**Kick-off: reciprocating gait orthosis for one child**

An orthotist's clinic needs an unpowered brace, from chest to feet, for a child whose legs are paralysed. It must hold the child upright and couple the hips, so that extending one flexes the other and trunk and arms can drive a walk on a walking aid. The clinic fits each brace to one child and sends us the casts, with scans of them. We expect 40 a year, no two alike.

**This wearer**
- 20 kg; all of it may stand on one foot.
- Hip axis 650 mm above the floor, pelvis level. Hip to knee is 263 mm left and 293 mm right; knee to ankle is 251 mm.
- The knees don't straighten past 14 degrees of flexion.
- Shoes are stock orthosis shoes, size 30.

**Targets**
- 20 N m at each hip, locked knee and ankle.
- Steps of at least 250 mm, ankle to ankle, one a second; a million steps before overhaul.
- Sitting with hips and knees at 90 degrees, in a chair 320 mm wide between its arms, with the hip locks released.
- Hip locks released with one fingertip, at most 5 N. The child must be able to release them while still standing, and to arm them while seated so that they catch on rising.
- Ankle angle adjustable by 15 degrees each way.
- Room for growth: 15 mm in the thigh, 8 mm in the shank.
- Top edge at most 900 mm above the floor, under the armpits.
- 3.3 kg with shoes.
- Sweat, rain and daily wiping. Nothing hard against the skin.

**Cost and shop**
Aim for 4,000 euros in parts and labour. We are a small machine shop with a bench for soft goods. We have no laminating room, and no tool can be paid for by a single child.

The designer's answer:

## What 20 kg asks of the joints

The wearer puts 200 N on one foot. Fore and aft, each hip, locked knee and ankle must hold 20 N m. Sideways, I allow 200 N on a 60 mm lever, or 12 N m at the standing hip; the walking aid takes any further lean.

For the step, 16 degrees of swing each way sets the ankles about 290 mm apart.

## Choosing the layout

| Question | Option | Result at the brief's limits |
|---|---|---|
| Coupling the hips | Two cables in conduits | 20 N m on a 53 mm lever is 380 N of pull; half a turn of conduit at a friction of 0.1 loses 27% |
| | **Rocker bar and two links** | Pushes and pulls, on needle bearings and ball joints |
| Uprights | Inside and outside each leg | Four more bars add about 0.4 kg before any joints |
| | **Outside only** | One knee lock per leg; the bars must take the sideways bending |
| Hip lock | Drop ring | Can't be released while it is loaded |
| | **Sprung bolt with preselection** | Can be released or armed ahead of time |
| Shells | Laminate | We have no room for it |
| | Formed sheet | Can be drawn over the casts, but leaves no closed sleeve round a bar; each bar needs a housing fitted by hand |
| | **Sintered nylon** | Straight from the scans, with no tool |

The cost aim settles the shells: no two braces are alike, so every hand-fitted housing would be paid for by one child.

## A rocker behind the pelvis

An aluminium band 6.35 mm thick goes round the pelvis and carries both hips and the rocker's pivot. The lug of each hip's connector plate carries a ball 52.7 mm behind the axis. A link joins it to the rocker, 119.4 mm from the middle, so 16 degrees at the hip turns the rocker by 7.

At full swing the hip's lever shrinks to about 50 mm, and the link carries 20 N m / 0.050 m = 400 N. The bought rod ends are rated at 4.2 kN or more. The lower one tilts by almost 18 degrees, so it is a high-misalignment type good for 22. The screws through their balls are stainless, because blackened ones would rust in sweat. Tightened to 4.5 N m, they clamp with about 4.5 kN, which keeps the joint closed up to 6 N m; the link bends it by 400 N × 0.0055 m = 2.2 N m.

Both links load the rocker the same way, which bends its middle by 400 N × 0.119 m = 48 N m. The bar is 40 mm high there. Less the 18 mm pivot bore and the spot face, that gives about 34 MPa.

The links also pull 27 mm in front of the bar's middle: 800 N × 0.027 m = 22 N m of tilt. A plain bush would rock, so a needle thrust cage lies on each side of the bar, and a peeled shim sets 0.05 mm of play.

## Hips that walk, lock and sit

Each hip is three leaves on one hardened bush. The upper part is fixed to the band, the connector plate swings with the rocker, and the lower part carries the thigh. Locked, the last two move together; unlocked, the thigh flexes by 100 degrees. Needle cages take the sideways moment here too.

The lock bolt sits 21 mm from the axis, so it carries 20 N m / 0.021 m = 950 N. That is 49 MPa of shear in its solid 4.96 mm section, and about 160 MPa in bending, with the load 2 mm from its guide. The stop pins are hardened stainless too. They carry 20 N m / 0.0165 m = 1.2 kN at 2.8 mm from their holes, or about 540 MPa in bending, under half their yield.

Pressed under load, the release button frees a sprung lock button. The bolt stays until the child leans back and unloads it; its seat is 1.6 degrees longer on that side. Armed in a chair, the bolt rides on the plate and drops in on rising. The release spring gives 0.34 N/mm × 5.7 mm = 1.9 N at full press, and 1.8 N where the lock trips, 0.4 mm earlier. The other springs load the latch by 8.3 N at 45 degrees, so until then a friction of 0.1 on two faces adds 2.3 N, which makes 4.1 N. That is why the release spring has 0.35 mm wire and the lock button's ejector spring 0.6; with 0.4 and 0.7 it would take about 7 N. At the end of its throw the ejector spring still gives 0.87 N/mm × 2.4 mm = 2.1 N, against some 0.4 N of friction where the release button rides on the lock button.

## Straight bars for uneven legs

The bars are hardened stainless flat, lying in milled channels. The flanks take the fore-and-aft moment, and two M4 screws at each end hold the bar down against the sideways one. The thigh bar is 12 × 6.35 mm. At 12 N m sideways it sees 149 MPa, and about 240 MPa at a hole, against a yield near 850. Aluminium of that size would bend three times as far. The shank bar, 12 × 4.76 mm, sees 175 MPa at 20 N m fore and aft.

Of the bars, only those in the thighs differ in length between the legs. A thicker left sole lift makes up the 30 mm, and is bored out from above to save mass.

Rows of holes let the thigh out by 20 mm and the shank by 10, in steps of 10.

**Knee.** A fork and tongue are locked by a ring that drops 16 mm over the tongue's finger. The 14 degrees of flexion are built in.

**Ankle.** Two hard pins on set screws hold the tongue anywhere within 20 degrees. At that end a pin carries 20 N m / 0.010 m = 2.0 kN, or 160 MPa. The stainless set screw behind it takes this on its 3.5 mm end at about 210 MPa, well below its yield.

## Pieces and how they are made

| Pieces | Material | Process and what it asks |
|---|---|---|
| Shells and their covers | PA12 | Sintered and dyed; hollow sleeves, cored bulge |
| Band, rocker | Aluminium 6061-T6 | Laser cut and bent; holes finished afterwards in a jig |
| Hip upper and lower parts | Aluminium 7075-T6 | Milled from plate; corners rounded for the cutter |
| Knee and ankle forks, drop rings | Titanium grade 2 | Milled; about 40% lighter than steel |
| Connector plates, tongues | Stainless 420 | Milled and hardened; races and bores ground |
| Bars, stirrups | Stainless 420 | Flat bar, drilled before hardening |
| Hip bushes, rocker pivot, lock bolts and their guides | Stainless 420 | Turned, hardened, ground |
| Bearing rings and bushes | Phosphor bronze | Turned, pressed in, greased |
| Tongues; liners, rub pads and inner ankle pads | Leather; felt | Formed over the cast and trimmed |
| Other pads, footbeds, straps | Foam, fabric | Cut from sheet or tape |

Ankle forks, drop rings, hip upper parts, shank bars and stirrups fit either side, which saves set-ups. Bought parts are the shoes, rod ends, thrust cages with their washers and shim, sliding washers, dampers, edge binding, strap loops and fasteners. There is nothing electric; the only cords are the shoes' laces.

## Putting it on the bench, and letting it out later

1. Screw the band into the trunk shell, dowel and screw on the hip upper parts, and fit the band cover.
2. Load each hip lock from its inner side and press in the bolt guide.
3. Build each leg from the knee: bars, then shells slid over them, then hip and ankle at the wearer's length, and last its pads, bindings and straps.
4. Stack the hips on their bushes and set their play. Fit the rocker, then pad and cover it.
5. Fit the trunk's straps, liners and bindings, join the links to the hips, and lace on the shoes.

Screw covers, liners and footbeds are taped in, so the screws under them can be reached; the growth screws lie under the screw covers. A key reaches the ankle screws with the shoe off.

## Check against the memo

| Target | Verdict |
|---|---|
| 20 kg; 20 N m at hip, knee, ankle | To be tested; the metal sections worked out above have margin against yield, but the knee lock, the stirrup and fatigue at the holes still have to be worked out; see also the weak spots |
| Coupled hips | Met: 16 degrees at one hip turns the rocker by 7, and the other hip by about 16 the other way |
| Step of 250 mm | Met: about 287 mm at the shorter of the two; one a second is to be tried with the wearer |
| A million steps | To be tested |
| Sitting at 90 degrees | Met: hip 100, knee 110 |
| 320 mm chair | Met: 286 mm over the hips, lock buttons out |
| Release at 5 N | Met by the sum: 1.8 N from the spring and 2.3 N of latch friction make 4.1 N. From a friction of 0.14 on it would take over 5 N, so the latch faces must be polished and the force measured; whether such soft springs always throw the lock button out is to be tested |
| Release standing, arm seated | To be tested on the first wearer |
| Ankle within 15 degrees | Met: 20 each way |
| Growth of 15 and 8 mm | Met: 20 and 10 mm |
| Leg lengths, 14 degree knees, size 30 shoe | Met: 263 and 293 mm to the knees, 251 mm on to the ankles, 14 degrees built in, shoes bought in size 30; both hip axes lie 650 mm up |
| Top edge at 900 mm | Met: about 898 mm |
| 3.3 kg | Missed: estimated at 3.8 kg, to be weighed |
| Sweat and rain | Partly met: screws and pins are stainless, but rod ends are zinc-plated and thrust bearings are bare hardened steel; they need wiping and grease. The ejector springs are only phosphated and must become stainless, with their force worked out again. Band, rocker and the hips' upper and lower parts are bare aluminium against stainless, and must be anodised. The felt soaks up sweat and needs a facing that can be wiped. The rod ends must become stainless, for which a high-misalignment type has to be found in that steel and its strength checked, and the bearings sealed, for which the hip joints must become larger |
| Nothing hard on the skin | Missed at thighs, calves and the sides of the feet, where the smooth nylon shells have no liner and need a stocking under them; trunk, knees, ankles and soles are padded. The thigh and calf shells need felt liners too, and room for them; a size 30 shoe has none for felt, so the feet need thin leather, to be tried in the shoe |
| 4,000 euros | Not costed, which has to be done before release; served by tool-free shells, plain bars, shared pieces and bought bearings |

These weak spots remain:
- **Foot shell.** Its rims are estimated at 20 MPa under a full ankle moment, where the nylon stands about 23 in repeated loading. This is the first thing to test. With so little margin, a steel plate must carry the moment from the stirrup to the ball of the foot; its thickness and its joint to the narrow stirrup have to be worked out. The model that follows has none of the changes I ask for in the table and in this list; all of them hold up its release.
- **Sideways bend.** With one upright, the standing leg should bend by about 2 degrees and let the other hip drop by some 9 mm. The free foot sinks with it and could trip the child, so the bars must be thickened, with more room at the knee pads, until the child can lift it clear on the walking aid.
- **Ankle stops.** A small round lobe on a flat pin end reaches about 2,100 MPa of contact pressure, so it may bed in; stainless pins are softer here than plain hardened ones. The lobe needs a larger radius and a wider pin under it, sized to what the pins' hardness bears.
- **Mass.** The overrun lies mostly in the steel bars and axles and in the soles. I can't save on the bars, because thinner ones would bend further. Can the clinic accept the overrun, and what these changes add?

design.py (build123d, millimetres) builds the pieces and their assembly, and ends with product, the parts list, where each made piece names the folder of its shop programs. Its other words: bodies: what moves as one, the first standing still; joins: how the copies of a body hold; joints: a tree, each at 0 in the pose drawn; lifted: off the floor for this move; stops: copies that meet at the end of a range; loops: pins that close a linkage; springs: their two ends; cables: drawn only; order: each copy with the way it comes from, and how far; show: about six seconds of the product at work; carries: the load of its use; yearly: how many are made in a year; spec: the ratings, loads, sizes and flows of such a product; drives: what moves each axis; balances: it walks, flies, swims or balances. Part 1 of 4:

FILE: design.py
"""Reciprocating gait orthosis for a child of 20 kg. The wearer faces -y; the wearer's left is +x."""
import math
from bisect import bisect
from functools import cache
from itertools import accumulate
from typing import NamedTuple

from build123d import *


LEFT, RIGHT = 1, -1
SIDES = (LEFT, RIGHT)

# Skeleton
HIP_Z = 650
THIGH_LEAN, THIGH_BACK = 5, 12.5  # the thigh bar leans forward, and leaves this far behind the hip axis
KNEE_SET = 14  # flexion that is built into the locked knee
SOLE_PITCH, TOE_OUT = 4, 12
HIP_SWING, HIP_SIT, KNEE_FLEX, ANKLE_SWING = 16, 100, 96, 20
WEARER_N, JOINT_NM = 200, 20  # the wearer's weight, and the moment at a hip, a locked knee or an ankle stop

# Leg bars: one straight bar in each segment lies in a channel at both ends, whose flanks take the moment
BAR_W, THIGH_BAR_T, SHANK_BAR_T, BAR_FIT, SPLAY = 12, 6.35, 4.76, 0.04, 4  # the thigh bar runs inward by the splay, and the shank bar outward
THIGH_SPAN, SHANK_SPAN = {LEFT: 172, RIGHT: 202}, 223  # from one joint's shoulder to the next
CHANNEL_FROM, BAR_TIP, BAR_HOLES, SHELL_SCREW_AT, TAIL_L = 1.5, 4, (10, 30), 50, 38  # measured from a shoulder
GROWTH_PITCH = 10  # the tails at hip and ankle have a row of holes, so that the bar can be let out
STIRRUP_T, STIRRUP_R, STIRRUP_SPLAY, STIRRUP_DROP, STIRRUP_FOOT, FLOOR_SCREWS = 4, 6, 7, 87, 38, (14, 30)  # measured from the ankle
M4, M4_CLEAR, M4_HEAD, M4_BUTTON = 4, 4.5, 9, 7.6
M5, M5_PITCH, M5_CLEAR, M5_HEAD = 5, 0.8, 5.5, 11.2
TAP_PAST = 1.6  # a blind thread runs on past its screw's tip
PRESS, DOWEL_PRESS, LEAD_IN = 0.04, 0.02, 0.3  # interference of bushes and of pins; the chamfer at a bore's mouth
RUN_FIT = 0.07  # off a shaft; its bush closes by 0.03 as it is pressed in

# Pelvic band and rocker: runs are lengths and (radius, angle) bends, from the middle outward
PLATE_T = 6.35
BAND_BACK, BAND_LOW, BAND_W, BAND_END_W, BAND_CORNER = 66, 670, 50, 32, 4
BAND_RUN = [15, (220, 10), 7, (52, 80), 26]  # its inner face
BAND_SCREWS, BAND_DOWELS = (28, 43), ((8.5, 26), (-8.5, 46))  # measured from the hip axis
DOWEL_SLOT_W, DOWEL_SLOT_RUN = 4.05, 0.5  # the hip's arm takes the lower dowel in a hole, and the upper one in a slot that points at that hole
TRUNK_SCREWS, TRUNK_SCREW_GRIP = ((30, 28), (88, 12)), 3  # along the band and above its lower edge; the shell's wall under a head
PIVOT_Z, PIVOT_D, PIVOT_HEAD, PIVOT_HEAD_T, PIVOT_BUSH_D, PIVOT_SPANNER = 702, 15, 28, 3, 18, 22  # needle thrust cages AXK 1528
PIVOT_THREAD_D, PIVOT_PITCH, PIVOT_THREAD_L, PIVOT_RELIEF_D, PIVOT_RELIEF_L, PIVOT_PLAY = 12, 1, 6, 10.6, 1.5, 0.05
ROCKER_RUN = [15, (260, 10), 7, (58, 20), 7, (23, -30), 27]  # its front face
ROCKER_W, EAR_R = 40, 8
SPOT_FACE_D, SHIM_T = 28.5, 0.5  # the rear seat is faced to size from the front face, and a shim is peeled to leave the play
PAD_T, PAD_INSET, PAD_HOLES, CLOTH_T = 6, 2, (PIVOT_HEAD + 1, 5.5), 1
COVER_FLAT, COVER_RUN = 4.4, [(4.5, 80), 8.2, (1.6, -80)]  # the cloth's back is flat to so far inside the outline, and then runs round the edge to its welt
LINK_L, LUG_DROP, JAM_NUT_T = 44, 3, 2.5
SPACER_D, SPACER_BORE, SPACER_T = 10, 5.3, 1  # washer ISO 7089, 300 HV
EYE_D, EYE_W, SHANK_AF = 18, 6, 9  # rod ends M5
MALE_BALL, FEMALE_BALL, BALL_NECK = (11.1, 8), (12.7, 11), 8  # diameter and width: ISO 12240-4 above, which tilts 13 degrees; a necked ball below, which tilts 22 and needs 18
FEMALE_L, FEMALE_THREAD, MALE_L, MALE_THREAD = 27, 11, 27, 14  # the male one's stud is cut down from 33

# Hip joint, measured outward from the upper part's inner face
UPPER_T, UPPER_R, ARM_W, ARM_T, ARM_FROM, ARM_L, ARM_ROOT_R = 9.5, 19, 28, 6, 20.5, 51, 1.5
LEAF_GAP, CONNECTOR_T, CONNECTOR_R, LOWER_T, LOWER_R = 0.5, 4.5, 20.5, 13, 15
AXLE_D, RING_D, RING_FLANGE_D, AXLE_FLANGE_D, AXLE_FLANGE_T, AXLE_SEAT_D = 12, 14, 20, 15.5, 1.5, 16
CAGE_D, CAGE_T, DISC_T, CAGE_ROOM = 26, 2, 1, 26.4  # needle thrust cages AXK 1226
JOINT_SCREW_D, JOINT_SCREW_PITCH, JOINT_SCREW_HEAD_T, JOINT_SCREW_L = 10, 1, 3.5, 20
NECK_D, NECK_R = 8.6, 1.5  # the thread's relief is a full round, which runs out into the race
CONE_L, CONE_BIG, CONE_SMALL, SLIT_W, SLIT_L, M3_CLEAR, M3_HEAD = 5, 7.4, 6, 0.8, 9, 3.3, 6.7
SPANNER_HOLE, SPANNER_PITCH, SPANNER_DEPTH = 2.5, 15, 1.3  # for a face-pin spanner
LUG_FROM, LUG_W, LUG_H, LUG_THREAD, BLOCK_H, BLOCK_GAP, BLOCK_FROM = 29, 9, 10, 13, 9, 0.6, 2
CORNER_R, EDGE, ROUND_OVER = 2.5, 0.5, 1.5  # what the cutter leaves in corners; lead-in chamfers; the hip's outer edge
NOSE_L, NOSE_TOP, NOSE_LOW, BODY_LOW, BODY_W = 31, 3, -9, -37, 20
DOWEL_D, DOWEL_L, DOWEL_LEAD, WALK_PIN_R, SIT_PIN_R, SIT_PIN_TURN, SLOT_DEPTH = 4, (12, 10), 0.6, 16.5, 16, -100, 3  # stop pins
DAMPER_D, DAMPER_L, DAMPER_AT, DAMPER_W = 4, 5, 26, 4.5
CAP_T, CAP_D, ANKLE_CAP_D = 0.8, 20, 18

# Hip lock, measured outward from the lower part's inner face
LOCK_AT, LOCK_BORE = (6.5, -20), 11  # the bore is open toward the connector plate, and ends in a shoulder under the bezel
GUIDE_CUP_D, GUIDE_CUP_L, GUIDE_GROOVE, LOCK_FLOOR = 13.5, 4.9, (7.2, 11.1), 1.2  # the bolt's hard guide, with a groove for the ejector spring and the button's skirt
SEAT_PLAY = 1.6  # degrees by which the bolt's seat is longer toward extension: leaning back rests the hip on its stop and frees the bolt
BOLT_D, BOLT_FLANGE_D, BOLT_FLANGE_T, BOLT_BORE, BOLT_FLOOR, BOLT_TRAVEL, LOST_MOTION = 5, 6, 0.8, 3.5, 2, 3.3, 1.6
BUTTON_D, BUTTON_CROWN, BEZEL_D, BEZEL_T = 7.5, 1.2, 14.5, 0.8
SKIRT_D, SKIRT_BORE, SKIRT_FROM, SKIRT_TO, LATCH_CHAMFER = 10.9, 9.2, 3.2, 7.2, 0.2  # so long that the release button rides on its side while the lock button is out
SWITCH_RING_AT, SWITCH_RING_T = 5.4, 1  # the ejector spring keeps it on its seat in the skirt
RELEASE_D, RELEASE_PLAY, RELEASE_WAIST, RELEASE_SPIGOT, RELEASE_TRAVEL = 4, 0.06, 2.2, 3.2, 3.2
RELEASE_STEPS = (-11.4, -6, -0.4, 4.2, 5)  # tip, waist, latch, collar and end, from the lock's axis
SCOOP_D, SCOOP_FLOOR = 15.875, -8  # a fingertip's hollow: the tip trips the lock only when it is pressed below the edge's face
RELEASE_BORE, RELEASE_SEAT, LOCK_SCREW_D, LOCK_SCREW_L = 5, 12, 6, 4
SPRINGS = {"ejector": (0.6, 9, 2.5, 11.5), "return": (0.35, 3.2, 10, 14), "release": (0.35, 4.6, 5, 9.5)}  # wire, outside, coils, free length

# Knee and ankle
FORK_T, TONGUE_T, SLIDE_WASHER_T, SLIDE_WASHER_D, TONGUE_SHOULDER = 11, 4, 0.3, 17, 14.5
PIN_D, PIN_PITCH, PIN_L, PIN_PLAIN, PIN_HEAD, PIN_SLOT, BUSH_D = 6, 0.5, 10.9, 7.2, 9, 1, 8
KNEE_R, KNEE_BAR_W, KNEE_BAR_L, KNEE_FLOOR, KNEE_FLOOR_TURN, FINGER_L = 11.5, 16, 54, 13.5, 40, 28
DROP_W, DROP_T, DROP_PLAY, DROP_FRONT, DROP_REAR, DROP_TOP, DROP_TRAVEL = 22, 15.5, 0.1, 13, 19, 34, 16
GUIDE_D, GUIDE_L, GUIDE_AT, GROOVE_W, GROOVE_DEPTH = 2.5, 4, (3, 27), 2.9, 2
KNEE_PAD_W, KNEE_PAD_UP, KNEE_PAD_T, KNEE_PLATE_T = 26, 72, 2, 1.21
PAD_REST_D, PAD_REST_T = 20, 3  # keeps the knee pad off the drop ring; the casts lie inside the pad's face
ANKLE_R, ANKLE_FLOOR, ANKLE_BODY, ANKLE_BODY_W, ANKLE_BOSS_R = 13, 9, 31, 30, 6.5
ANKLE_PAD_W, ANKLE_PAD_UP, ANKLE_PAD_T, ANKLE_NOTCH = 29, 8, 3, 26
# Each ankle stop is a hard pin, which slides in a reamed bore and stands on a set screw; the tongue's round lobes bear on the middle of its end
STOP_AT, STOP_L, STOP_BORE, STOP_SCREW_L, STOP_THREAD, LOBE_R = 10.6, 18, 4.03, 12, 12.8, 4.5
KEY_WAY_W, KEY_WAY_LEAN = 5.6, 25  # the set screws' sockets stand out of the fork, and a ball-ended key reaches them by a ramp in the foot shell's outer side


class Tail(NamedTuple):
    """The end of a joint's part that takes a bar. Its channel opens toward the wearer, or outward."""

    shoulder: float  # where it begins, above or below the axis
    floor: float  # of the channel at the shoulder, measured outward
    web: float  # behind the floor
    flank: float  # above the floor
    tilt: float
    growth: int = 0
    width: float = KNEE_BAR_W
    back: float = 0  # behind the axis
    opens: int = -1

    @property
    def length(self):
        return TAIL_L + self.growth

    @property
    def end(self):
        return self.shoulder + math.copysign(self.length, self.shoulder)

    @property
    def holes(self):
        return range(BAR_HOLES[0], BAR_HOLES[1] + self.growth + 1, GROWTH_PITCH) if self.growth else BAR_HOLES

    def seat(self, side=LEFT):
        """On the channel's floor at the shoulder: x runs along the bar, and z out of the channel."""
        return Pos(side * self.back, self.shoulder, self.floor) * Rot(self.tilt, 0, 0) * Plane((0, 0, 0), x_dir=(0, self.shoulder, 0), z_dir=(0, 0, self.opens)).location


# The tails lie inside the shells
HIP_TAIL = Tail(BODY_LOW, floor=4.8, web=6, flank=3, tilt=SPLAY, growth=20, width=BODY_W, back=THIGH_BACK)
KNEE_FORK_TAIL = Tail(KNEE_BAR_L, floor=-1.7, web=4.5, flank=6.5, tilt=SPLAY)  # the drop ring passes over it
KNEE_TONGUE_TAIL = Tail(-TONGUE_SHOULDER, floor=-0.5, web=4, flank=3, tilt=-SPLAY)
ANKLE_TONGUE_TAIL = Tail(TONGUE_SHOULDER, floor=-0.5, web=4, flank=3, tilt=-SPLAY, growth=10)
ANKLE_FORK_TAIL = Tail(-14, floor=-1, web=4, flank=7, tilt=-STIRRUP_SPLAY, opens=1)  # the stirrup runs down outside the foot

# Inner surfaces, in rows of z, x from, x to, y from, y to and fullness; a turn is measured from the front toward +x
TRUNK_WALL, LEG_WALL, LINER_T, TONGUE_LEATHER, SEAM_GAP = 2.2, 2.5, 2, 1.5, 1.5
TRUNK_ROWS = [(565, -110.5, 110.5, -74, 84, 3), (610, -110.5, 110.5, -80, 81, 3.1), (645, -107, 107, -87, 71, 3.2), (670, -101, 101, -91, 63, 3.2), (715, -100, 100, -95, 61, 3.1),
              (745, -97, 97, -96, 51, 2.7), (780, -96, 96, -95, 47, 2.5), (820, -98, 98, -95, 48, 2.5), (860, -102, 102, -94, 52, 2.6), (910, -104, 104, -93, 55, 2.6)]
BULGE_HALF_W, BULGE_MID, BULGE_BACK, BULGE_FRONT, BULGE_UNDER, BULGE_OVER = 118, -10, 74.5, -50, 35, (34, 16)  # over the pelvic band
# The bulge is hollow between ribs, and each core opens into the band's channel; turns and heights
BULGE_SKIN, COVER_CORE = 2.8, (112, 134, 660, 724)
BULGE_CORES = [(81, 91.5, 668, 720), (94, 108, 702, 721), (110.5, 130, 705, 723), (113.5, 134, 655, 671), (136.5, 157, 656, 671), (159.5, 178.7, 657, 671)]
RIB_Z, RIB_H = 846, 1.5
TRUNK_TOP = [(0, 876), (2, 884), (8, 890), (25, 895), (50, 889), (80, 886), (110, 884), (130, 889), (150, 896), (165, 891), (180, 883)]
TRUNK_LOW = [(0, 744), (2, 736), (8, 731), (25, 729), (42, 726), (56, 717), (66, 697), (70, 660), (70, 620), (70, 594), (75, 583), (82, 581), (96, 581), (104, 583), (115, 591),
             (127, 614), (141, 625), (152, 615), (164, 593), (180, 583)]
WINDOW_Z, WINDOW_TURN, WINDOW_H = 778, 22, 32
LINER_FROM, LINER_SEAM, LINER_FACING, LINER_INSET, LINER_HOLE = 6, 128, 75, 1, (94.5, HIP_Z, 12)
SIDE_LINER_TOP, BACK_LINER_LOW = [*TRUNK_TOP[:7], (180, 883)], [(0, 624), (LINER_SEAM, 624), *TRUNK_LOW[-4:]]  # level toward the seams, under the bindings
RUB_PAD, RUB_PAD_T = ([(76, 595), (88, 591), (103, 593), (112, 601)], [(75.5, 641), (80, 638), (86, 631), (92, 629), (98, 629)]), 1.5  # under each hip joint
THIGH_ROWS = {LEFT: [(420, 28, 106, -43, 33, 2.1), (460, 24, 106, -45, 39, 2.1), (495, 20, 110, -46, 46, 2.1), (533, 16, 113, -47, 52, 2.3), (582, 14, 116.5, -47, 58, 3.8), (630, 14, 119.5, -48, 60, 3.8)],
              RIGHT: [(395, 30, 104, -44, 31, 2.1), (435, 28, 104, -46, 37, 2.1), (490, 23, 109.5, -48, 46, 2.1), (533, 18, 113, -49, 52, 2.3), (582, 15, 116.5, -48, 58, 3.8), (630, 14, 119.5, -48, 60, 3.8)]}
SAIL = [(52, 554), (64, 569), (74, 592), (79.5, 611), (84.5, 622), (102.5, 622), (107.5, 611), (115, 592), (128, 571), (148, 555)]  # where the cuff rises to the hip
THIGH_TOP = {LEFT: [(0, 517), (3, 526), (9, 532), (18, 537), (34, 541), *SAIL, (175, 546), (210, 541), (260, 535), (320, 536), (342, 536), (351, 532), (357, 526), (360, 517)],
             RIGHT: [(0, 522), (3, 533), (9, 541), (20, 547), (34, 548), *SAIL, (175, 545), (210, 539), (260, 537), (310, 539), (338, 543), (351, 539), (357, 532), (360, 522)]}
THIGH_LOW = {LEFT: [(0, 452), (3, 444), (14, 440), (35, 440), (70, 438), (100, 438), (118, 446), (140, 457), (175, 460), (205, 454), (235, 443), (280, 436), (335, 437), (355, 442), (360, 452)],
             RIGHT: [(0, 447), (4, 437), (16, 430), (38, 421), (62, 410), (100, 408), (120, 418), (145, 434), (180, 441), (215, 436), (250, 425), (300, 423), (335, 426), (355, 436), (360, 447)]}
SHANK_SEAM = -3  # the shank's rows are measured from the knee
SHANK_ROWS = [(-255, -40, 7, 16, 64, 2.1), (-200, -44, 3.5, 6, 58, 2.1), (-143, -52, -1, -6, 52, 2.1), (-98, -64, -5, -17, 47, 2.1), (-40, -83, -11.5, -30, 41, 2.1), (35, -96, -14, -41, 36, 2.1)]
SHANK_TOP = [(-3, -33), (1, -27), (12, -23), (35, -19), (62, -13), (84, -12), (100, -17), (112, -21), (128, -32), (170, -37), (208, -37), (229, -29), (236, -12), (241, 6), (255, 17), (282, 17), (304, 6),
             (322, -12), (340, -22), (353, -27), (357, -33)]
SHANK_LOW = [(-3, -126), (1, -134), (14, -139), (36, -141), (50, -149), (56, -170), (58, -205), (64, -232), (76, -243), (100, -243), (116, -234), (134, -215), (148, -193), (166, -173), (195, -159),
             (235, -152), (280, -145), (325, -140), (352, -135), (357, -126)]
SPINE_FLANK, SHELL_END, BOND, POCKET_PLAY, TONGUE_TURN = 11, 15, 0.05, 0.3, 32
SLEEVE_T, FORK_SKIN = 3, 2  # the shells close all round their bars, outside the cast
# Each sleeve is hollow: its widths, where it begins and ends, and at both ends how far its middle and its edges lie past the bar
HOLLOW_W, HOLLOW_FROM, HOLLOW_END, THIGH_HOLLOW, SHANK_HOLLOW = (16, 28), 62, 5, ((2, 2.4), (3, 5)), ((2.2, 5.2), (4.6, 6.8))
SCREW_COVER_W, SCREW_COVER_PLAY = 13, 0.2  # a cover lies over each sleeve's screws, flush with the cast
CUFF_RIB_H, THIGH_RIB_Z, CALF_RIB_Z = 0.8, 497, -82  # a low band round the back of each cuff
BINDING_LAP, BINDING_PAD, BINDING_LIP, BINDING_END = 8, 2, 0.7, (0.4, 0.8, 0.96)

# Shoe and foot shell, measured from the heel on top of the sole; a seventh number widens the forefoot
SHOE_AT, SHOE_WALL, INSOLE_T, MIDSOLE_T, OUTSOLE_T, FOOT_FLOOR, FOOTBED_T = (-26, 64, -89), 3.5, 2, 3, 2, 7, 3
SHOE_ROWS = [(0, -42, 42, -206, -1, 2.8, 0.26), (14, -43, 43, -205, 0, 2.8, 0.23), (25, -42, 42, -198, 0, 2.7, 0.2), (32, -41, 41.5, -181, 0, 2.6, 0.15), (37, -40, 41, -158, 0, 2.6, 0.1),
             (47, -39, 40, -139, -2, 2.6, 0.04), (62, -37, 39.5, -121, -8, 2.7, 0), (80, -35.5, 39, -105, -16, 2.9, 0), (100, -35, 38, -97, -22, 3, 0)]
SHOE_COLLAR = [(0, 91), (25, 90), (50, 89), (72, 84), (95, 73), (120, 69), (145, 78), (165, 86), (180, 83), (195, 86), (215, 80), (240, 70), (265, 70), (290, 80), (315, 89), (335, 90), (360, 91)]
HEEL_PAD = [(122, 66), (145, 56), (180, 50), (215, 57), (238, 66)], [(122, 69), (145, 78), (165, 86), (180, 83), (195, 86), (215, 80), (238, 70)]
TOE_BUMPER, BUMPER_T = ([(-22, -MIDSOLE_T), (0, -MIDSOLE_T), (22, -MIDSOLE_T)], [(-21, 10), (-13, 19), (0, 21), (13, 19), (21, 10)]), 2.6
INSTEP_FLAP, FLAP_T = ([(-36, 37), (-24, 34), (0, 33.5), (24, 34), (36, 37)], [(-54, 86), (-25, 89.5), (0, 90.5), (25, 89.5), (54, 86)]), 2.5
SHOE_TONGUE, TONGUE_SUNK = ([(-8, 38), (0, 38), (8, 38)], [(-19, 94), (0, 94), (19, 94)]), 1.4  # it shows between the lace stays
TOE_SEAM = [(-64, 2), (-56, 17), (-31, 27), (0, 29), (31, 27), (56, 17), (64, 2)]
QUARTER_SEAM = [(43, 39.5), (55, 44), (80, 51), (100, 55.5), (122, 58), (145, 52), (180, 46)]  # over the side strips and under the heel pad
STRIP_W, STRIP_LEAN, SIDE_STRIPS = 11, 15, [(-46, 52), (-64, 48), (-102, 42), (-120, 38)]  # y at the sole, and height
DIAL_D, DIAL_H, DIAL_AT = 26, 8, (40, 73)
LACE_GUIDES, GUIDE_SIZE, GUIDE_SLOT, GUIDE_TURN = [(-31, 58), (-22, 42), (22, 42)], (8, 16, 3), (3, 9), 22
LACE_EYES, LACE_EYE_D = [(-46, 78), (0, 80), (31, 55), (0, 52)], 7
# Low down, the foot shell fills the shoe
FOOT_ROWS = [(0, -35.3, 35.3, -199, -7.7, 2.8, 0.3), (14, -36.4, 36.4, -198, -6.6, 2.8, 0.26), (27, -34, 33, -175, -7.5, 2.7, 0.2), (42, -32, 26, -135, -9, 2.6, 0.07), (60, -29.5, 20, -108, -20, 2.4, 0),
             (80, -28, 19, -94, -31, 2.3, 0), (110, -28, 19, -86, -35, 2.3, 0)]
FOOT_COLLAR = [(0, 94), (10, 91), (30, 81), (45, 79), (90, 81), (125, 82), (150, 90), (190, 96), (250, 99), (310, 98), (360, 94)]
BORDER_X, BORDER_Y, BORDER_TURN, BORDER_RISE = 29.5, -69, 8.5, (8, 56)  # the foot's outer border runs straight from heel to ball, and its side leans in to the ankle
QUARTER_BULGE = 4.5  # the shoe's outer quarter is stretched over the stirrup
# The instep is open, as y and z; above it the inner side runs on as a thin flap, which is bent aside to let the foot in
INSTEP = [(-215, 11), (-184, 11), (-150, 22), (-96, 37)]  # the side walls carry the roll-over, and run on to the ball
INSTEP_OUTER, INSTEP_INNER, FLAP_END, FOOT_FLAP_T = [(-87, 52), (-85, 110), (-215, 110)], [(-60, 49), (-60, 58), (-100, 61), (-215, 61)], -5, 1
SOLE_POCKET, SOLE_RIB, SOLE_RIBS = 4.5, 2.5, ((-14, 10), (-165, -135, -105))  # under the floor
INNER_ANKLE_PAD = [(226, 74), (236, 64), (254, 61), (272, 64), (282, 74)], [(226, 78), (236, 86), (254, 88), (272, 86), (282, 78)]
LIFT_CORES, LIFT_CORE_DEPTH = {LEFT: [(-34, 38), (-80, 42), (-131, 48)], RIGHT: []}, 29  # the high lift is bored out under the midsole: y and diameter
TOE_SPRING_R, TOE_SPRING_FROM = {LEFT: 130, RIGHT: 1100}, -80  # the sole leaves the floor there

# Straps
STRAP_W, STRAP_T, FOLD_R, STRAP_FLAT, STRAP_CORNER, LOOP_WIRE, LOOP_SPAN = 38, 1.5, 1.5, 2, 4, 3, 7
DIP, DIP_L, HOOK_FROM, HOOK_HOLE = 15, 9, 3, 10  # past the loop, the strap's pile comes down on a length of hook tape, which is sewn on its riveted end
CHAFE_L, CHAFE_RIVET, CHAFE_CORNER, CHAFE_FOLD, CHAFE_SLOPE, CHAFE_R, CALF_RIVETS = 24, 16, 9, 20, 7, 6, (-9.5, 9.5)
RIVET_D, RIVET_HOLE, RIVET_HEAD, RIVET_DOME, RIVET_FOOT, RIVET_FOOT_T, RIVET_BOSS_D, STRAP_GRIP, CHAFE_GRIP = 3.6, 4, 9, 1.4, 8, 0.6, 13, 3.4, 5.2
# The loop's turn, height, lift, skew and tip; how chafe and strap lean from it; the strap's run to its rivet, and that of its free end beyond the hook tape
STRAPS = {
    "Upper trunk": ((-2, 852, 4, 1, 0.5), (3.5, 1), [(235, 9), (58, 10), 14], [(60, 22), (14, -52), 35]),
    "Lower trunk": ((-3, 777, 4.1, 3, -0.5), (4, 2), [(276, 6.5), (52, 14.5), 14], [(60, 12), (14, -36), 37]),
    "Left thigh": ((-2, 485, 5.2, 0, 0.5), (18.5, 11), [(38, 33), 14], [(25, -18), 34]),
    "Right thigh": ((-38, 480, 5.1, 0, 1.5), (20, 15.5), [(43, 44), 14], [(25, 29), 20]),
    "Left calf": ((-7, -58, 5.2, 6, 3.5), (22, 8), [(22, 44), 14], [(25, -13), 28]),
    "Right calf": ((-22, -64, 5, 6, 2), (23, 10.5), [(25, 48), 14], [(25, -24), 26]),
}
TRUNK_TONGUE = [(-9, 731), (2, 719), (14, 713), (23, 716), (27, 728)], [(-9, 884), (9, 883), (27, 884)]
CUFF_TONGUES = {"Left thigh": (437, 534), "Right thigh": (426, 546), "calf": (-143, -23), "foot": (64, 93)}


def sin(degrees):
    return math.sin(math.radians(degrees))


def cos(degrees):
    return math.cos(math.radians(degrees))


def ease(value, start, end):
    t = min(max((value - start) / (end - start), 0), 1)
    return t * t * (3 - 2 * t)


def lesser(a, b, blend):
    """The smaller of two, with a smooth change from one to the other."""
    return (a + b - math.hypot(a - b, blend)) / 2


def spread(start, end, step):
    count = max(round(abs(end - start) / step), 3)
    return [start + (end - start) * k / count for k in range(count + 1)]


def through(rows, at):
    """The row at that place, on curves that pass through the given rows and never overshoot them."""
    k = min(max(bisect([row[0] for row in rows], at) - 1, 0), len(rows) - 2)

    def rate(i):
        return [(b - a) / (rows[i + 1][0] - rows[i][0]) for a, b in zip(rows[i], rows[i + 1])]

    def slope(i):
        return [2 * p * q / (p + q) if p * q > 0 else 0 for p, q in zip(rate(max(i - 1, 0)), rate(min(i, len(rows) - 2)))]

    h = rows[k + 1][0] - rows[k][0]
    t = (at - rows[k][0]) / h
    return [(1 + 2 * t) * (1 - t) ** 2 * a + t * (1 - t) ** 2 * h * p + t * t * (3 - 2 * t) * b + t * t * (t - 1) * h * q
            for a, b, p, q in zip(rows[k], rows[k + 1], slope(k), slope(k + 1))][1:]


def both_sides(half):
    """A trim line all round, from its left half."""
    return half + [(360 - turn, z) for turn, z in half[-2::-1]]


def toward(turn):
    return Vector(sin(turn), -cos(turn))


def handed(part, side):
    """Handed pieces are drawn for the left side."""
    return part if side == LEFT else mirror(part, Plane.YZ)


def mirrored(place, side):
    """The same place on that side, for a piece that is symmetric about its XY plane."""
    p = Plane(place)
    return Plane((side * p.origin.X, p.origin.Y, p.origin.Z), x_dir=(side * p.x_dir.X, p.x_dir.Y, p.x_dir.Z), z_dir=(p.z_dir.X, side * p.z_dir.Y, side * p.z_dir.Z)).location


def box(x, y, z):
    return Solid.make_box(x[1] - x[0], y[1] - y[0], z[1] - z[0], Plane((x[0], y[0], z[0])))


def round_corners(sketch, spots, radius):
    fillet([sketch.vertices().sort_by_distance((*spot, 0))[0] for spot in spots], radius)


def turned(*profile):
    """A piece that is turned about z, from its half section of (diameter, z)."""
    with BuildPart(mode=Mode.PRIVATE) as piece:
        with BuildSketch(Plane.XZ):
            Polygon(*[(d / 2, z) for d, z in profile], align=None)
        revolve(axis=Axis.Z)
    return piece.part


def stepped(start, steps):
    """A bore, as the diameter and the end of each step."""
    starts = [start, *(end for _, end in steps)]
    return turned((0, start), *[(d, z) for (d, end), begin in zip(steps, starts) for z in (begin, end)], (0, starts[-1]))


def bushing(bore, profile):
    """The profile is its outside; the bore has a lead-in at both ends."""
    low, high = profile[0][1], profile[-1][1]
    return turned((bore, low + LEAD_IN), (bore + 2 * LEAD_IN, low), *profile, (bore + 2 * LEAD_IN, high), (bore, high - LEAD_IN))


def lead_in(d):
    """The chamfer at the mouth of a bore that opens toward +z."""
    return turned((0, 0), (d + 2 * LEAD_IN, 0), (d, -LEAD_IN), (0, -LEAD_IN))


def ring(bore, outside, length):
    return turned((bore, 0), (outside, 0), (outside, length), (bore, length))


class Skin:
    """A surface of the wearer's cast, by turn and height, and the shells, pads and bindings that are laid on it."""

    def __init__(self, rows, wall, swell=None):
        self.rows, self.wall, self.swell = rows, wall, swell
        self.mm = math.radians(sum(r[2] - r[1] + r[4] - r[3] for r in rows) / len(rows) / 4)  # to a degree of turn

    def point(self, turn, z):
        x0, x1, y0, y1, n, *flare = through(self.rows, z)
        r = (abs(sin(turn)) ** n + abs(cos(turn)) ** n) ** (-1 / n)
        return Vector((x0 + x1) / 2 + (x1 - x0) / 2 * r * sin(turn) * (1 + sum(flare) * r * cos(turn)), (y0 + y1) / 2 - (y1 - y0) / 2 * r * cos(turn), z)

    def slopes(self, turn, z):
        return self.point(turn + 0.5, z) - self.point(turn - 0.5, z), self.point(turn, z + 0.5) - self.point(turn, z - 0.5)

    def normal(self, turn, z):
        across, up = self.slopes(turn, z)
        return across.cross(up).normalized()

    def level(self, turn, z, out):
        """The point at the same height on the surface that lies out further; the shell swells over bars and band."""
        n = self.normal(turn, z)
        point = self.point(turn, z) + Vector(n.X, n.Y) * (out / (n.X**2 + n.Y**2))
        return self.swell(point) if self.swell and out >= self.wall else point

    def plane(self, turn, z, out=0):
        return Plane(self.point(turn, z) + self.normal(turn, z) * out, x_dir=self.slopes(turn, z)[0], z_dir=self.normal(turn, z))

    def tube(self, z0, z1, out, step=5, pitch=7.5):
        turns = spread(180, 540, pitch)[:-1]
        return Solid.make_loft([Wire(Edge.make_spline([self.level(t, z, out) for t in turns], periodic=True, parameters=list(range(len(turns) + 1)))) for z in spread(z0, z1, step)])

    def sheet(self, turn0, turn1, z0, z1, inner, outer, step=8):
        """An open wall between two offsets of the surface."""
        turns, sections = spread(turn0, turn1, 5), []
        for z in spread(z0, z1, step):
            a, b = (Edge.make_spline([self.level(t, z, out) for t in turns], parameters=list(range(len(turns)))) for out in (inner, outer))
            sections.append(Wire([b, Edge.make_line(b @ 1, a @ 1), a, Edge.make_line(a @ 0, b @ 0)]))
        return Solid.make_loft(sections)

    def line(self, marks, step=4, turns=None):
        """Turns and heights at even steps along a smooth line through the marks, or along its part between two turns."""
        run = [0, *accumulate(math.hypot((b[0] - a[0]) * self.mm, b[1] - a[1]) for a, b in zip(marks, marks[1:]))]
        rows = [(s, *mark) for s, mark in zip(run, marks)]
        inside = [s for s in spread(0, run[-1], 0.25) if not turns or turns[0] <= through(rows, s)[0] <= turns[1]]
        return [through(rows, s) for s in spread(inside[0], inside[-1], step)]

    def knife(self, spots, deep=9, high=20, closed=False):
        rails = [Edge.make_spline([self.point(*s) + self.normal(*s) * out for s in spots], periodic=closed, parameters=list(range(len(spots) + closed))) for out in (-deep, high)]
        return Face.make_surface_from_curves(*rails)

    def trim(self, blank, top, low=None, turns=None, **reach):
        """What is left of the blank under the top line and over the low one, cut square to the surface; all round, if no turns are given."""
        for marks, pick in ((top, min), (low, max)):
            if marks:
                parts = blank.split(self.knife(self.line(marks, 4, turns)[: None if turns else -1], closed=not turns, **reach), Keep.ALL)
                assert len(parts) > 1, "the knife must pass right through"
                blank = pick(parts, key=lambda part: sum(v.Z for v in part.vertices()) / len(part.vertices()))
        return blank

    def patch(self, low, high, inner, outer):
        """A pad between two lines of marks."""
        low, high = (self.line(marks, 0.5) for marks in (low, high))
        pairs = [(low[round(u * (len(low) - 1))], high[round(u * (len(high) - 1))]) for u in spread(0, 1, 1 / 16)]
        spots = [[(a[0] + (b[0] - a[0]) * v, a[1] + (b[1] - a[1]) * v) for v in spread(0, 1, 1 / 12)] for a, b in pairs]
        faces = [Face.make_surface_from_array_of_points([[self.point(*s) + self.normal(*s) * out for s in row] for row in spots], tol=0.02) for out in (inner, outer)]
        return Solid(Shell([*faces, *(Face.make_surface_from_curves(a, b) for a, b in zip(faces[0].edges(), faces[1].edges()))])).fix()

    def draped(self, low, high, inner, outer, facing, holes=()):
        """Felt or leather between two lines of spots. It is formed on the cast and trimmed from the way that it faces, which skives its edges."""
        view = Plane((0, 0, 0), z_dir=toward(facing))

        def seen(spots):
            return [view.from_local_coords(tuple(view.to_local_coords(self.level(*spot, inner)))[:2]) for spot in spots]

        sides = [[(a[0] + (b[0] - a[0]) * t, a[1] + (b[1] - a[1]) * t) for t in spread(0, 1, 1 / 24)] for a, b in ((low[0], high[0]), (low[-1], high[-1]))]
        outline = Face(Wire([Edge.make_spline(seen(line)) for line in (low, sides[1], high, sides[0])]), [Wire(Edge.make_spline(seen(hole), periodic=True)) for hole in holes])
        turns, heights = zip(*low, *high)
        blank = self.sheet(min(turns) - 3, max(turns) + 3, min(heights) - 5, max(heights) + 5, inner, outer, 12 if self is TRUNK else 7)
        return (blank & Solid.extrude(outline.moved(Pos(toward(facing) * -200)), toward(facing) * 400)).solid()

    def frames(self, spots):
        """Along a line: a plane square to it, whose x is the surface's normal and whose y lies to the right, seen from outside."""
        points = [self.point(*s) for s in spots]
        for k, spot in enumerate(spots):
            n, way = self.normal(*spot), points[min(k + 1, len(spots) - 1)] - points[max(k - 1, 0)]
            yield spot, Plane(points[k], x_dir=n, z_dir=way - n * way.dot(n))

    def binding(self, spots, hand, lining=0, taper=BINDING_END):
        """Padded tape folded over a rim, with rounded ends; hand is 1 on a top rim and -1 on a lower one."""
        sections, shares = [], [*taper, *[1] * (len(spots) - 2 * len(taper)), *taper[::-1]]
        for ((turn, z), plane), share in zip(self.frames(spots), shares):
            off = -plane.y_dir * hand
            across, up = self.slopes(turn, z)

            def behind(far, out=self.wall):
                return self.level(turn - far * off.dot(across) / across.dot(across), z - far * off.dot(up) / up.dot(up), out) - plane.origin

            lap = max(bisect(range(1000), share * BINDING_LAP + self.wall, key=lambda k: k / 100 + behind(k / 100).dot(plane.x_dir)) / 100, 2)  # less where the wall is thick
            inner, lip = (behind(far, -lining).dot(plane.x_dir) for far in (lap, 0))
            rim, flank = behind(0), behind(lap + 1.5) - behind(0)
            thick, outer = (rim.dot(plane.x_dir) + (far - rim.dot(off)) * flank.dot(plane.x_dir) / flank.dot(off) for far in (0, -lap))
            slot = [(inner, -lap), (lip, 0), (thick, 0), (outer, -lap)]
            pad = [slot[3], (outer + BINDING_PAD * 0.75, -lap * 0.75), (thick + BINDING_PAD, -lap * 0.15), (thick + BINDING_PAD * 0.3, BINDING_PAD * 0.85), (lip, BINDING_PAD * 0.7),
                   (lip - BINDING_LIP, -lap * 0.15), (inner - BINDING_LIP, -lap * 0.75), slot[0]]
            slot, pad = ([plane.origin + plane.x_dir * a + off * b for a, b in outline] for outline in (slot, pad))
            sections.append(Wire([*(Edge.make_line(a, b) for a, b in zip(slot, slot[1:])), Edge.make_spline(pad, parameters=list(range(len(pad))))]))
        return Solid.make_loft(sections)

    def bead(self, marks, width, height):
        """A strip that is sewn on along a line of marks."""
        corners = [(-1.5, -width / 2), (height, -width / 2), (height, width / 2), (-1.5, width / 2)]
        return Solid.make_loft([Wire.make_polygon([plane.from_local_coords(c) for c in corners]) for _, plane in self.frames(self.line(marks, 6))])


def run_points(run, start=(0, 0), heading=0, out=0, step=None):
    """Distance, point and heading at each joint of a run of lengths and (radius, angle) bends, or at steps along it; out shifts it to the right."""
    x, y, far = *start, 0
    stations = [(0, (x + out * sin(heading), y - out * cos(heading)), heading)]
    for leg in run:
        radius, angle = leg if isinstance(leg, tuple) else (0, 0)
        length = radius * math.radians(abs(angle)) or leg
        count = math.ceil(length / step) if step else 1
        for _ in range(count):
            chord = 2 * radius * sin(abs(angle) / count / 2) or length / count
            x, y = x + chord * cos(heading + angle / count / 2), y + chord * sin(heading + angle / count / 2)
            heading, far = heading + angle / count, far + length / count
            stations.append((far, (x + out * sin(heading), y - out * cos(heading)), heading))
    return stations


def backward(run):
    return [(leg[0], -leg[1]) if isinstance(leg, tuple) else leg for leg in run[::-1]]


def whole(half):
    """Run, start and heading of a symmetric bar, from its half."""
    _, (x, y), heading = run_points(half)[-1]
    return [*half[:0:-1], 2 * half[0], *half[1:]], (-x, y), -heading


def shifted(run, out):
    """The run that lies so far to the right."""
    return [(leg[0] + math.copysign(out, leg[1]), leg[1]) if isinstance(leg, tuple) else leg for leg in run]


def along(half, neutral):
    """Point at a distance from the middle, measured on the layer that keeps its length."""
    rows = [(far, x, y - neutral, heading) for far, (x, y), heading in run_points(shifted(half, neutral), step=1)]

    def spot(u, out, z):
        x, y, heading = through(rows, abs(u))
        return Vector(math.copysign(x + (out - neutral) * sin(heading), u), y - (out - neutral) * cos(heading), z)

    return spot


def wrapped(outline, half, inner, outer):
    """A flat outline, bent along a symmetric run, between two offsets."""
    spot, flat = along(half, (inner + outer) / 2), [outline @ t for t in spread(0, 1, 2 / outline.length)[:-1]]
    blank = Solid.extrude(strip(*whole([*half[:-1], half[-1] + 6]), -inner, outer).face(), (0, 0, 80)).moved(Pos(0, 0, -25))
    rails = [Edge.make_spline([spot(p.X, out, p.Y) for p in flat], periodic=True, parameters=list(range(len(flat) + 1))) for out in (inner - 1, outer + 1)]
    return min(blank.split(Face.make_surface_from_curves(*rails), Keep.ALL), key=lambda part: part.bounding_box().size.Z)


def strip(run, start, heading, left, right):
    """The section of a bent strip whose faces lie left and right of the run."""
    with BuildSketch(mode=Mode.PRIVATE) as section:
        with BuildLine():
            rails = [run_points(run, start, heading, out) for out in (-left, right)]
            for rail in rails:
                for leg, (_, a, way), (_, b, _) in zip(run, rail, rail[1:]):
                    TangentArc(a, b, tangent=(cos(way), sin(way))) if isinstance(leg, tuple) else Line(a, b)
            for end in (0, -1):
                Line(rails[0][end][1], rails[1][end][1])
        make_face()
    return section.sketch


# Places that follow from the sizes
UPPER_X = run_points(BAND_RUN, out=PLATE_T)[-1][1][0]
CONNECTOR_W = UPPER_T + LEAF_GAP
LOWER_W = CONNECTOR_W + CONNECTOR_T + LEAF_GAP
THRUST_T = CAGE_T + 2 * DISC_T
ROCKER_Y = BAND_BACK + PLATE_T + THRUST_T
EAR_Y = ROCKER_Y - run_points(ROCKER_RUN)[-1][1][1]
LINK_X, LINK_Y = UPPER_X + CONNECTOR_W + CONNECTOR_T - LUG_W / 2, EAR_Y - SPACER_T - MALE_BALL[1] / 2
LUG_TO = LINK_Y - FEMALE_BALL[1] / 2
LUG_Z = HIP_Z - LUG_DROP
EAR_Z = LUG_Z + LINK_L
ROCKER_SWING = round(math.degrees(math.asin(LINK_Y * sin(HIP_SWING) / LINK_X)), 1)
CHANNEL_KNEE = BAND_BACK - 10
HIP_BAR_X = UPPER_X + LOWER_W + HIP_TAIL.floor
KNEE_X = {s: HIP_BAR_X - THIGH_SPAN[s] * sin(SPLAY) - KNEE_FORK_TAIL.floor for s in SIDES}
THIGH_L = {s: KNEE_BAR_L + THIGH_SPAN[s] * cos(SPLAY) - BODY_LOW for s in SIDES}
ANKLE_OUT, SHANK_L = SHANK_SPAN * sin(SPLAY), 2 * TONGUE_SHOULDER + SHANK_SPAN * cos(SPLAY)
SHANK_LEAN = KNEE_SET - THIGH_LEAN
THIGH_LINE = Pos(0, 0, HIP_Z) * Rot(-THIGH_LEAN, 0, 0) * Pos(0, THIGH_BACK, 0)  # -z runs down the thigh bar
SHANK_LINE = Rot(SHANK_LEAN, 0, 0)  # from the knee
SHOE_PLACE = Rot(0, 0, TOE_OUT) * Pos(*SHOE_AT)  # from the ankle


def knee_at(side):
    return Pos((THIGH_LINE * Pos(side * KNEE_X[side], 0, -THIGH_L[side])).position)


def ankle_at(side):
    return Pos((knee_at(side) * SHANK_LINE * Pos(side * ANKLE_OUT, 0, -SHANK_L)).position)


def foot_at(side):
    return ankle_at(side) * Rot(SOLE_PITCH, 0, 0)


def shoe_at(side):
    return foot_at(side) * Rot(0, 0, side * TOE_OUT) * Pos(side * SHOE_AT[0], *SHOE_AT[1:])


def band_top(y):
    """The band's channel is highest at the back."""
    return BAND_LOW + BAND_END_W + 1 + (BAND_W - BAND_END_W) * min(max(y / CHANNEL_KNEE, 0), 1)


def band_bulge(point):
    """The trunk shell's outside swells over the pelvic band, and over a rib across the shoulder blades."""
    depth = (BULGE_BACK if point.Y > BULGE_MID else BULGE_FRONT) - BULGE_MID
    way = Vector(point.X, point.Y - BULGE_MID)
    short = way.length * (((abs(way.X) / BULGE_HALF_W) ** 3 + (way.Y / depth) ** 3) ** (-1 / 3) - 1)
    top, over = band_top(point.Y), BULGE_OVER[0] + (BULGE_OVER[1] - BULGE_OVER[0]) * ease(point.Y, 0, BAND_BACK)
    band = max(short, 0) * ease(short, -4, 4) * ease(point.Z, BAND_LOW - BULGE_UNDER, BAND_LOW) * ease(point.Z, top + over - 3, top - 3)
    rib = RIB_H * ease(abs(point.Z - RIB_Z), 13, 3) * ease(point.Y, -30, -5)
    return point + way.normalized() * (band + rib)


def core_bulge(point):
    return band_bulge(point) - Vector(point.X, point.Y - BULGE_MID).normalized() * BULGE_SKIN


def spine(line, ends, rows, rib_z):
    """How a leg shell's outside swells along its bar, and round its back. Each end has its depth, the x of the crest, and half the crest's width."""
    back = line.inverse()

    def swell(point):
        here, (x0, x1, y0, y1, _) = (back * Pos(point)).position, through(rows, point.Z)
        way = Vector(point.X - (x0 + x1) / 2, point.Y - (y0 + y1) / 2)
        point += way.normalized() * CUFF_RIB_H * ease(abs(point.Z - rib_z), 20, 6) * ease(way.Y, 0, 20)
        crest, flat = through(ends, min(max(-here.Z, ends[0][0]), ends[1][0]))
        return point + Vector((way.X > 0) * ease(abs(here.Y), flat + SPINE_FLANK, flat) * (crest - point.X), 0, 0)

    return swell


def thigh_skin(side):
    ends = [(-BODY_LOW, UPPER_X + LOWER_W + LOWER_T, BODY_W / 2 + 1.2), (THIGH_L[side] - KNEE_BAR_L, KNEE_X[side] + FORK_T / 2, KNEE_BAR_W / 2)]
    return Skin(THIGH_ROWS[side], LEG_WALL, spine(THIGH_LINE, ends, THIGH_ROWS[side], THIGH_RIB_Z))


def shank_skin():
    ends = [(depth, x + FORK_T / 2, KNEE_BAR_W / 2) for depth, x in ((TONGUE_SHOULDER, 0), (SHANK_L - TONGUE_SHOULDER, ANKLE_OUT))]
    return Skin(SHANK_ROWS, LEG_WALL, spine(SHANK_LINE, ends, SHANK_ROWS, CALF_RIB_Z))


def foot_swell(point):
    """The foot shell's outside swells round the ankle fork and the stirrup, and falls back where the flap is thin."""
    here, way = (SHOE_PLACE * Pos(point)).position, Vector(point.X - FLAP_END, point.Y + SHOE_AT[1])
    flat = KNEE_BAR_W / 2 + (ANKLE_BODY_W - KNEE_BAR_W + 4) / 2 * ease(here.Z, -ANKLE_BODY - 20, -ANKLE_BODY - 4)
    boss = ease(abs(here.Y), flat + SPINE_FLANK, flat) * (point.X > 0) * ease(point.Z, -8, 12) * max(FORK_T / 2 + FORK_SKIN - here.X, 0)
    flap = ease(point.Z, 36, 50) * ease(point.Y, -42, -58) * ease(point.X, FLAP_END + 10, FLAP_END + 2)
    return point + Vector(boss, 0, 0) - way.normalized() * flap * (LEG_WALL - FOOT_FLAP_T)


class FootSkin(Skin):
    """The foot's cast has a straight outer border, and lies on the pad at the ankle."""

    def point(self, turn, z):
        point = super().point(turn, z)
        border, pad = BORDER_X + (BORDER_Y - point.Y) * math.tan(math.radians(BORDER_TURN)), -SHOE_AT[0] - FORK_T / 2 - ANKLE_PAD_T
        return Vector(lesser(point.X, border + (pad - border) * ease(z, *BORDER_RISE), 2), point.Y, z)


class ShoeSkin(Skin):
    def point(self, turn, z):
        point = super().point(turn, z)
        return point + Vector(QUARTER_BULGE * (point.X > 0) * ease(abs(point.Y + SHOE_AT[1] - 10), 48, 6) * ease(z, -2, 12) * ease(z, 130, 10), 0, 0)


TRUNK = Skin(TRUNK_ROWS, TRUNK_WALL, band_bulge)
TRUNK_CORE = Skin(TRUNK_ROWS, TRUNK_WALL, core_bulge)
THIGH = {side: thigh_skin(side) for side in SIDES}
SHANK = shank_skin()
FOOT = FootSkin(FOOT_ROWS, LEG_WALL, foot_swell)
SHOE = ShoeSkin(SHOE_ROWS, 0)


def hip(side, out=0):
    """On the hip axis: y up, z outward."""
    return Plane((side * (UPPER_X + out), 0, HIP_Z), x_dir=(0, side, 0), z_dir=(side, 0, 0)).location


def lower(side, out=0, back=0, up=0):
    """In the hip's lower part: y up the thigh."""
    return hip(side, LOWER_W + out) * Rot(0, 0, -side * THIGH_LEAN) * Pos(side * back, up)


def lock(side, out=0):
    return lower(side, out, *LOCK_AT)


LATCH_AT = ((RELEASE_D - RELEASE_PLAY) / 2 - LATCH_CHAMFER * sin(45)) * sin(45)  # the release button lies on the skirt's chamfer
RELEASE_OFFSET, RELEASE_W = SKIRT_D / 2 + LATCH_AT, SKIRT_TO + LATCH_AT
RELEASE_TRIP = math.sqrt((SKIRT_D / 2) ** 2 - (RELEASE_OFFSET - (RELEASE_D - RELEASE_PLAY) / 2) ** 2) - RELEASE_STEPS[2] - LATCH_CHAMFER
BUTTON_TO, BUTTON_TRAVEL = LOWER_T + BEZEL_T, BOLT_TRAVEL + LOST_MOTION
BOLT_TIP, BOLT_FLANGE = -LEAF_GAP - SLOT_DEPTH, SWITCH_RING_AT + SWITCH_RING_T + LOST_MOTION
PRESELECT = round(BUTTON_TO - BUTTON_CROWN - BOLT_FLANGE - BOLT_FLANGE_T, 2)
OUTER_SEAT = LOWER_T - JOINT_SCREW_HEAD_T - CAGE_T - DISC_T
INNER_SEAT = CONNECTOR_W - CAGE_T - DISC_T
SCREW_TIP = LOWER_W + LOWER_T - JOINT_SCREW_HEAD_T - JOINT_SCREW_L
KNEE_PAD_IN = FORK_T / 2 + PAD_REST_T
SLOT_W = TONGUE_T + 2 * SLIDE_WASHER_T + 0.1

FOLD_MID = FOLD_R + STRAP_T / 2
BACK = Rot(0, 0, 180)  # band and rocker are drawn from behind


def release(side, back=0):
    """On the release pin's axis: z backward."""
    return lower(side, RELEASE_W, LOCK_AT[0] + back, LOCK_AT[1] - RELEASE_OFFSET) * Rot(0, side * 90, 0)


def pivot(y):
    """On the rocker's axis: z backward."""
    return Pos(0, y, PIVOT_Z) * Rot(-90, 0, 0)


def link(side, z, y=0):
    return Pos(side * LINK_X, LINK_Y + y, z)


def knee(side):
    """x backward, y up the thigh."""
    return knee_at(side) * Plane.YZ.location * Rot(0, 0, -THIGH_LEAN)


def ankle(side):
    return foot_at(side) * Plane.YZ.location


def outward(joint, side, out=0):
    """On the axis of a knee or an ankle: y up, z outward."""
    return joint(side) * Rot(0, 90 - side * 90, 0) * Pos(0, 0, out)


def tongue_place(joint, side):
    """y up the shank."""
    return outward(joint, side) * Rot(0, 0, side * (KNEE_SET if joint is knee else SHANK_LEAN - SOLE_PITCH))


def thigh_bar(side):
    """A bar's place is the seat of its growing end."""
    return lower(side) * HIP_TAIL.seat(side)


def shank_bar(side):
    return tongue_place(ankle, side) * ANKLE_TONGUE_TAIL.seat()


def knee_end(span):
    """The seat at a bar's other end."""
    return Pos(span, 0, 0) * Rot(0, 0, 180)


def stirrup_place(side):
    return outward(ankle, side) * ANKLE_FORK_TAIL.seat()


def web_screws(tail):
    """Countersunk screws come through a tail's web into the bar."""
    return [Pos(far, 0, -tail.web) * Rot(180, 0, 0) for far in BAR_HOLES]


def growth_screws(thick):
    """These screws come through the bar into a tail's threads."""
    return [Pos(far, 0, thick) for far in BAR_HOLES]


def sleeve_screw(thick):
    return Pos(SHELL_SCREW_AT, 0, thick + SLEEVE_T)


STOP_TRAVEL = STOP_AT * sin(ANKLE_SWING)
STIRRUP_SCREWS = [ANKLE_FORK_TAIL.seat().inverse() * Pos(0, SHOE_AT[2] + INSOLE_T + FOOT_FLOOR, -far) * Rot(-90, 0, 0) for far in FLOOR_SCREWS]
BAND_PLACE = Pos(0, BAND_BACK, BAND_LOW) * BACK


def trunk_screws():
    """On the band's inner face, in its axes: z toward the wearer."""
    spot = along(BAND_RUN, 0)
    return [Plane(spot(s * far, 0, up), z_dir=spot(s * far, -1, up) - spot(s * far, 0, up)).location for far, up in TRUNK_SCREWS for s in SIDES]


def screw_seat(grip):
    """A hole for a countersunk M4 screw; z = 0 on its head."""
    return turned((0, -grip), (M4_CLEAR, -grip), (M4_CLEAR, (M4_CLEAR - M4_HEAD) / 2), (M4_HEAD, 0), (M4_HEAD, 6), (0, 6))


def dial_place(side):
    return shoe_at(side) * mirrored(SHOE.plane(*DIAL_AT, FLAP_T + 0.02).location, side) * Rot(90 - side * 90, 0, 0)


def spaced(run):
    """A short flat lies before each bend of a strap."""
    return [step for leg in run for step in ((STRAP_FLAT, leg) if isinstance(leg, tuple) else (leg,))]


def stub_run(name):
    """From the loop to the riveted end."""
    return [DIP_L, *spaced(STRAPS[name][2])[1:]]


def strap_places(name):
    """Loop, chafe, strap, chafe rivets and strap rivet on the left-handed shell: x along the strap, y inward."""
    (turn, z, lift, skew, tip), (chafe_lean, strap_lean), _, _ = STRAPS[name]
    skin = TRUNK if "trunk" in name else SHANK if "calf" in name else THIGH[LEFT if "Left" in name else RIGHT]
    loop = skin.plane(turn, z, skin.wall + lift).location * Rot(-90, 0, 0) * Rot(0, -skew, 0) * Rot(tip, 0, 0)
    chafe, strap = (loop * Rot(0, flip, 0) * Pos(LOOP_SPAN / 2 + FOLD_R - LOOP_WIRE / 2, 0) * Rot(0, 0, lean) for flip, lean in ((180, chafe_lean), (0, strap_lean)))
    *under, end = stub_run(name)
    _, at, heading = run_points([*under, end / 2], (0, FOLD_MID))[-1]
    chafe_rivets = [chafe * Pos(CHAFE_RIVET, run_points(*chafe_run())[-1][1][1] - STRAP_T / 2, across) * Rot(90, 0, 0) for across in (CALF_RIVETS if "calf" in name else (0,))]
    return loop, chafe, strap, chafe_rivets, strap * Pos(*at) * Rot(0, 0, heading) * Pos(0, -STRAP_T / 2) * Rot(90, 0, 0)


def chafe_run():
    run = [CHAFE_L, (FOLD_MID, 180 + CHAFE_FOLD), CHAFE_SLOPE, (CHAFE_R, -CHAFE_FOLD)]
    return [*run, CHAFE_L - run_points(run, (CHAFE_L, FOLD_MID), 180)[-1][1][0]], (CHAFE_L, FOLD_MID), 180


def strap_run(name):
    stub = stub_run(name)
    _, start, heading = run_points(stub, (0, FOLD_MID))[-1]
    slope = (2 * FOLD_MID - 2 * STRAP_T - (FOLD_MID + CHAFE_R) * (1 - cos(DIP))) / sin(DIP)
    dip = [(FOLD_MID, 180 + DIP), slope, (CHAFE_R, -DIP), DIP_L - slope * cos(DIP) - (FOLD_MID + CHAFE_R) * sin(DIP)]
    return [*backward(stub), *dip, *shifted(stub[1:], 2 * STRAP_T), *spaced(STRAPS[name][3])[1:]], start, heading + 180


def hook_run(name):
    return [DIP_L - HOOK_FROM, *shifted(stub_run(name)[1:], STRAP_T)], (HOOK_FROM, FOLD_MID - STRAP_T), 0


def worn(name, place):
    """A place on a strap's shell, in the product."""
    side = RIGHT if "Right" in name else LEFT
    return (knee_at(side) if "calf" in name else Pos()) * mirrored(place, side)


def rivet_place(name, place):
    return worn(name, place) * Rot(180 * ("Right" in name), 0, 0)


# ---- Trunk


def window_line(grow=0):
    return [(180 + (WINDOW_TURN + grow / TRUNK.mm) * sin(a) * (1 + cos(a) ** 2 / 8), WINDOW_Z - (WINDOW_H + grow) * cos(a) * (1 + sin(a) ** 2 / 8)) for a in spread(0, 360, 10)]


def cuff(skin, top, low, seam=0):
    """A wall that is slit down the front and trimmed at both rims."""
    gap = SEAM_GAP / 2 / skin.mm
    blank = skin.sheet(seam + gap, seam + 360 - gap, skin.rows[0][0], skin.rows[-1][0], 0, skin.wall, 7 if skin is TRUNK else 10)
    return skin.trim(blank, top, low, (seam + gap / 5, seam + 360 - gap / 5))


def rivet_seats(names):
    """Each rivet's place, the webbing under its head, and its grip."""
    folded = FOLD_MID + STRAP_T - run_points(*chafe_run())[-1][1][1]
    return [(place, web, grip) for name in names for *_, chafe_rivets, rivet in [strap_places(name)]
            for places, web, grip in ((chafe_rivets, folded, CHAFE_GRIP), ([rivet], STRAP_T, STRAP_GRIP)) for place in places]


def rivet_bosses(*names):
    """Where the shell curves away from the flat webbing, a boss rises to it, so that the wall is even over the rivet's foot"""
    return [place * turned((0, -web), (RIVET_BOSS_D, -web), (RIVET_BOSS_D, -web - TRUNK_WALL), (0, -web - TRUNK_WALL)) for place, web, _ in rivet_seats(names)]


def rivet_holes(*names):
    """Holes, with a seat inside that sinks the rivet's foot."""
    return [place * stepped(-grip - 3, [(RIVET_FOOT + 1, -grip), (RIVET_HOLE, 0)]) for place, _, grip in rivet_seats(names)]


def behind_band(out, play=0):
    """All that lies outside the band's run by so much, at the height of its channel."""
    front = BAND_BACK - run_points(BAND_RUN)[-1][1][1] - POCKET_PLAY + play
    with BuildPart(mode=Mode.PRIVATE) as room:
        with BuildSketch(Plane.YZ):
            Polygon((front, BAND_LOW - POCKET_PLAY + play), (2 * BAND_BACK, BAND_LOW - POCKET_PLAY + play), *[(y, band_top(y) - play) for y in (2 * BAND_BACK, CHANNEL_KNEE, 0, front)], align=None)
        extrude(amount=2 * BULGE_HALF_W, both=True)
        with BuildSketch(Plane((0, BAND_BACK, BAND_LOW - 1), x_dir=(-1, 0, 0), z_dir=(0, 0, 1))):
            add(strip(*whole([*BAND_RUN[:-1], BAND_RUN[-1] + 5]), -out, 40))
        extrude(amount=2 * BAND_W, mode=Mode.INTERSECT)
    return room.part


def bulge_cores(*cores):
    return [TRUNK_CORE.sheet(*turns, low, high, TRUNK_WALL - 0.01, TRUNK_WALL, 3) for start, end, low, high in cores for turns in ((start, end), (360 - end, 360 - start))]


@cache
def trunk_wall():
    parts = cuff(TRUNK, both_sides(TRUNK_TOP), both_sides(TRUNK_LOW)).split(TRUNK.knife(window_line()[:-1], 12, 8, closed=True), Keep.ALL)
    return max(parts, key=lambda part: len(part.faces()))
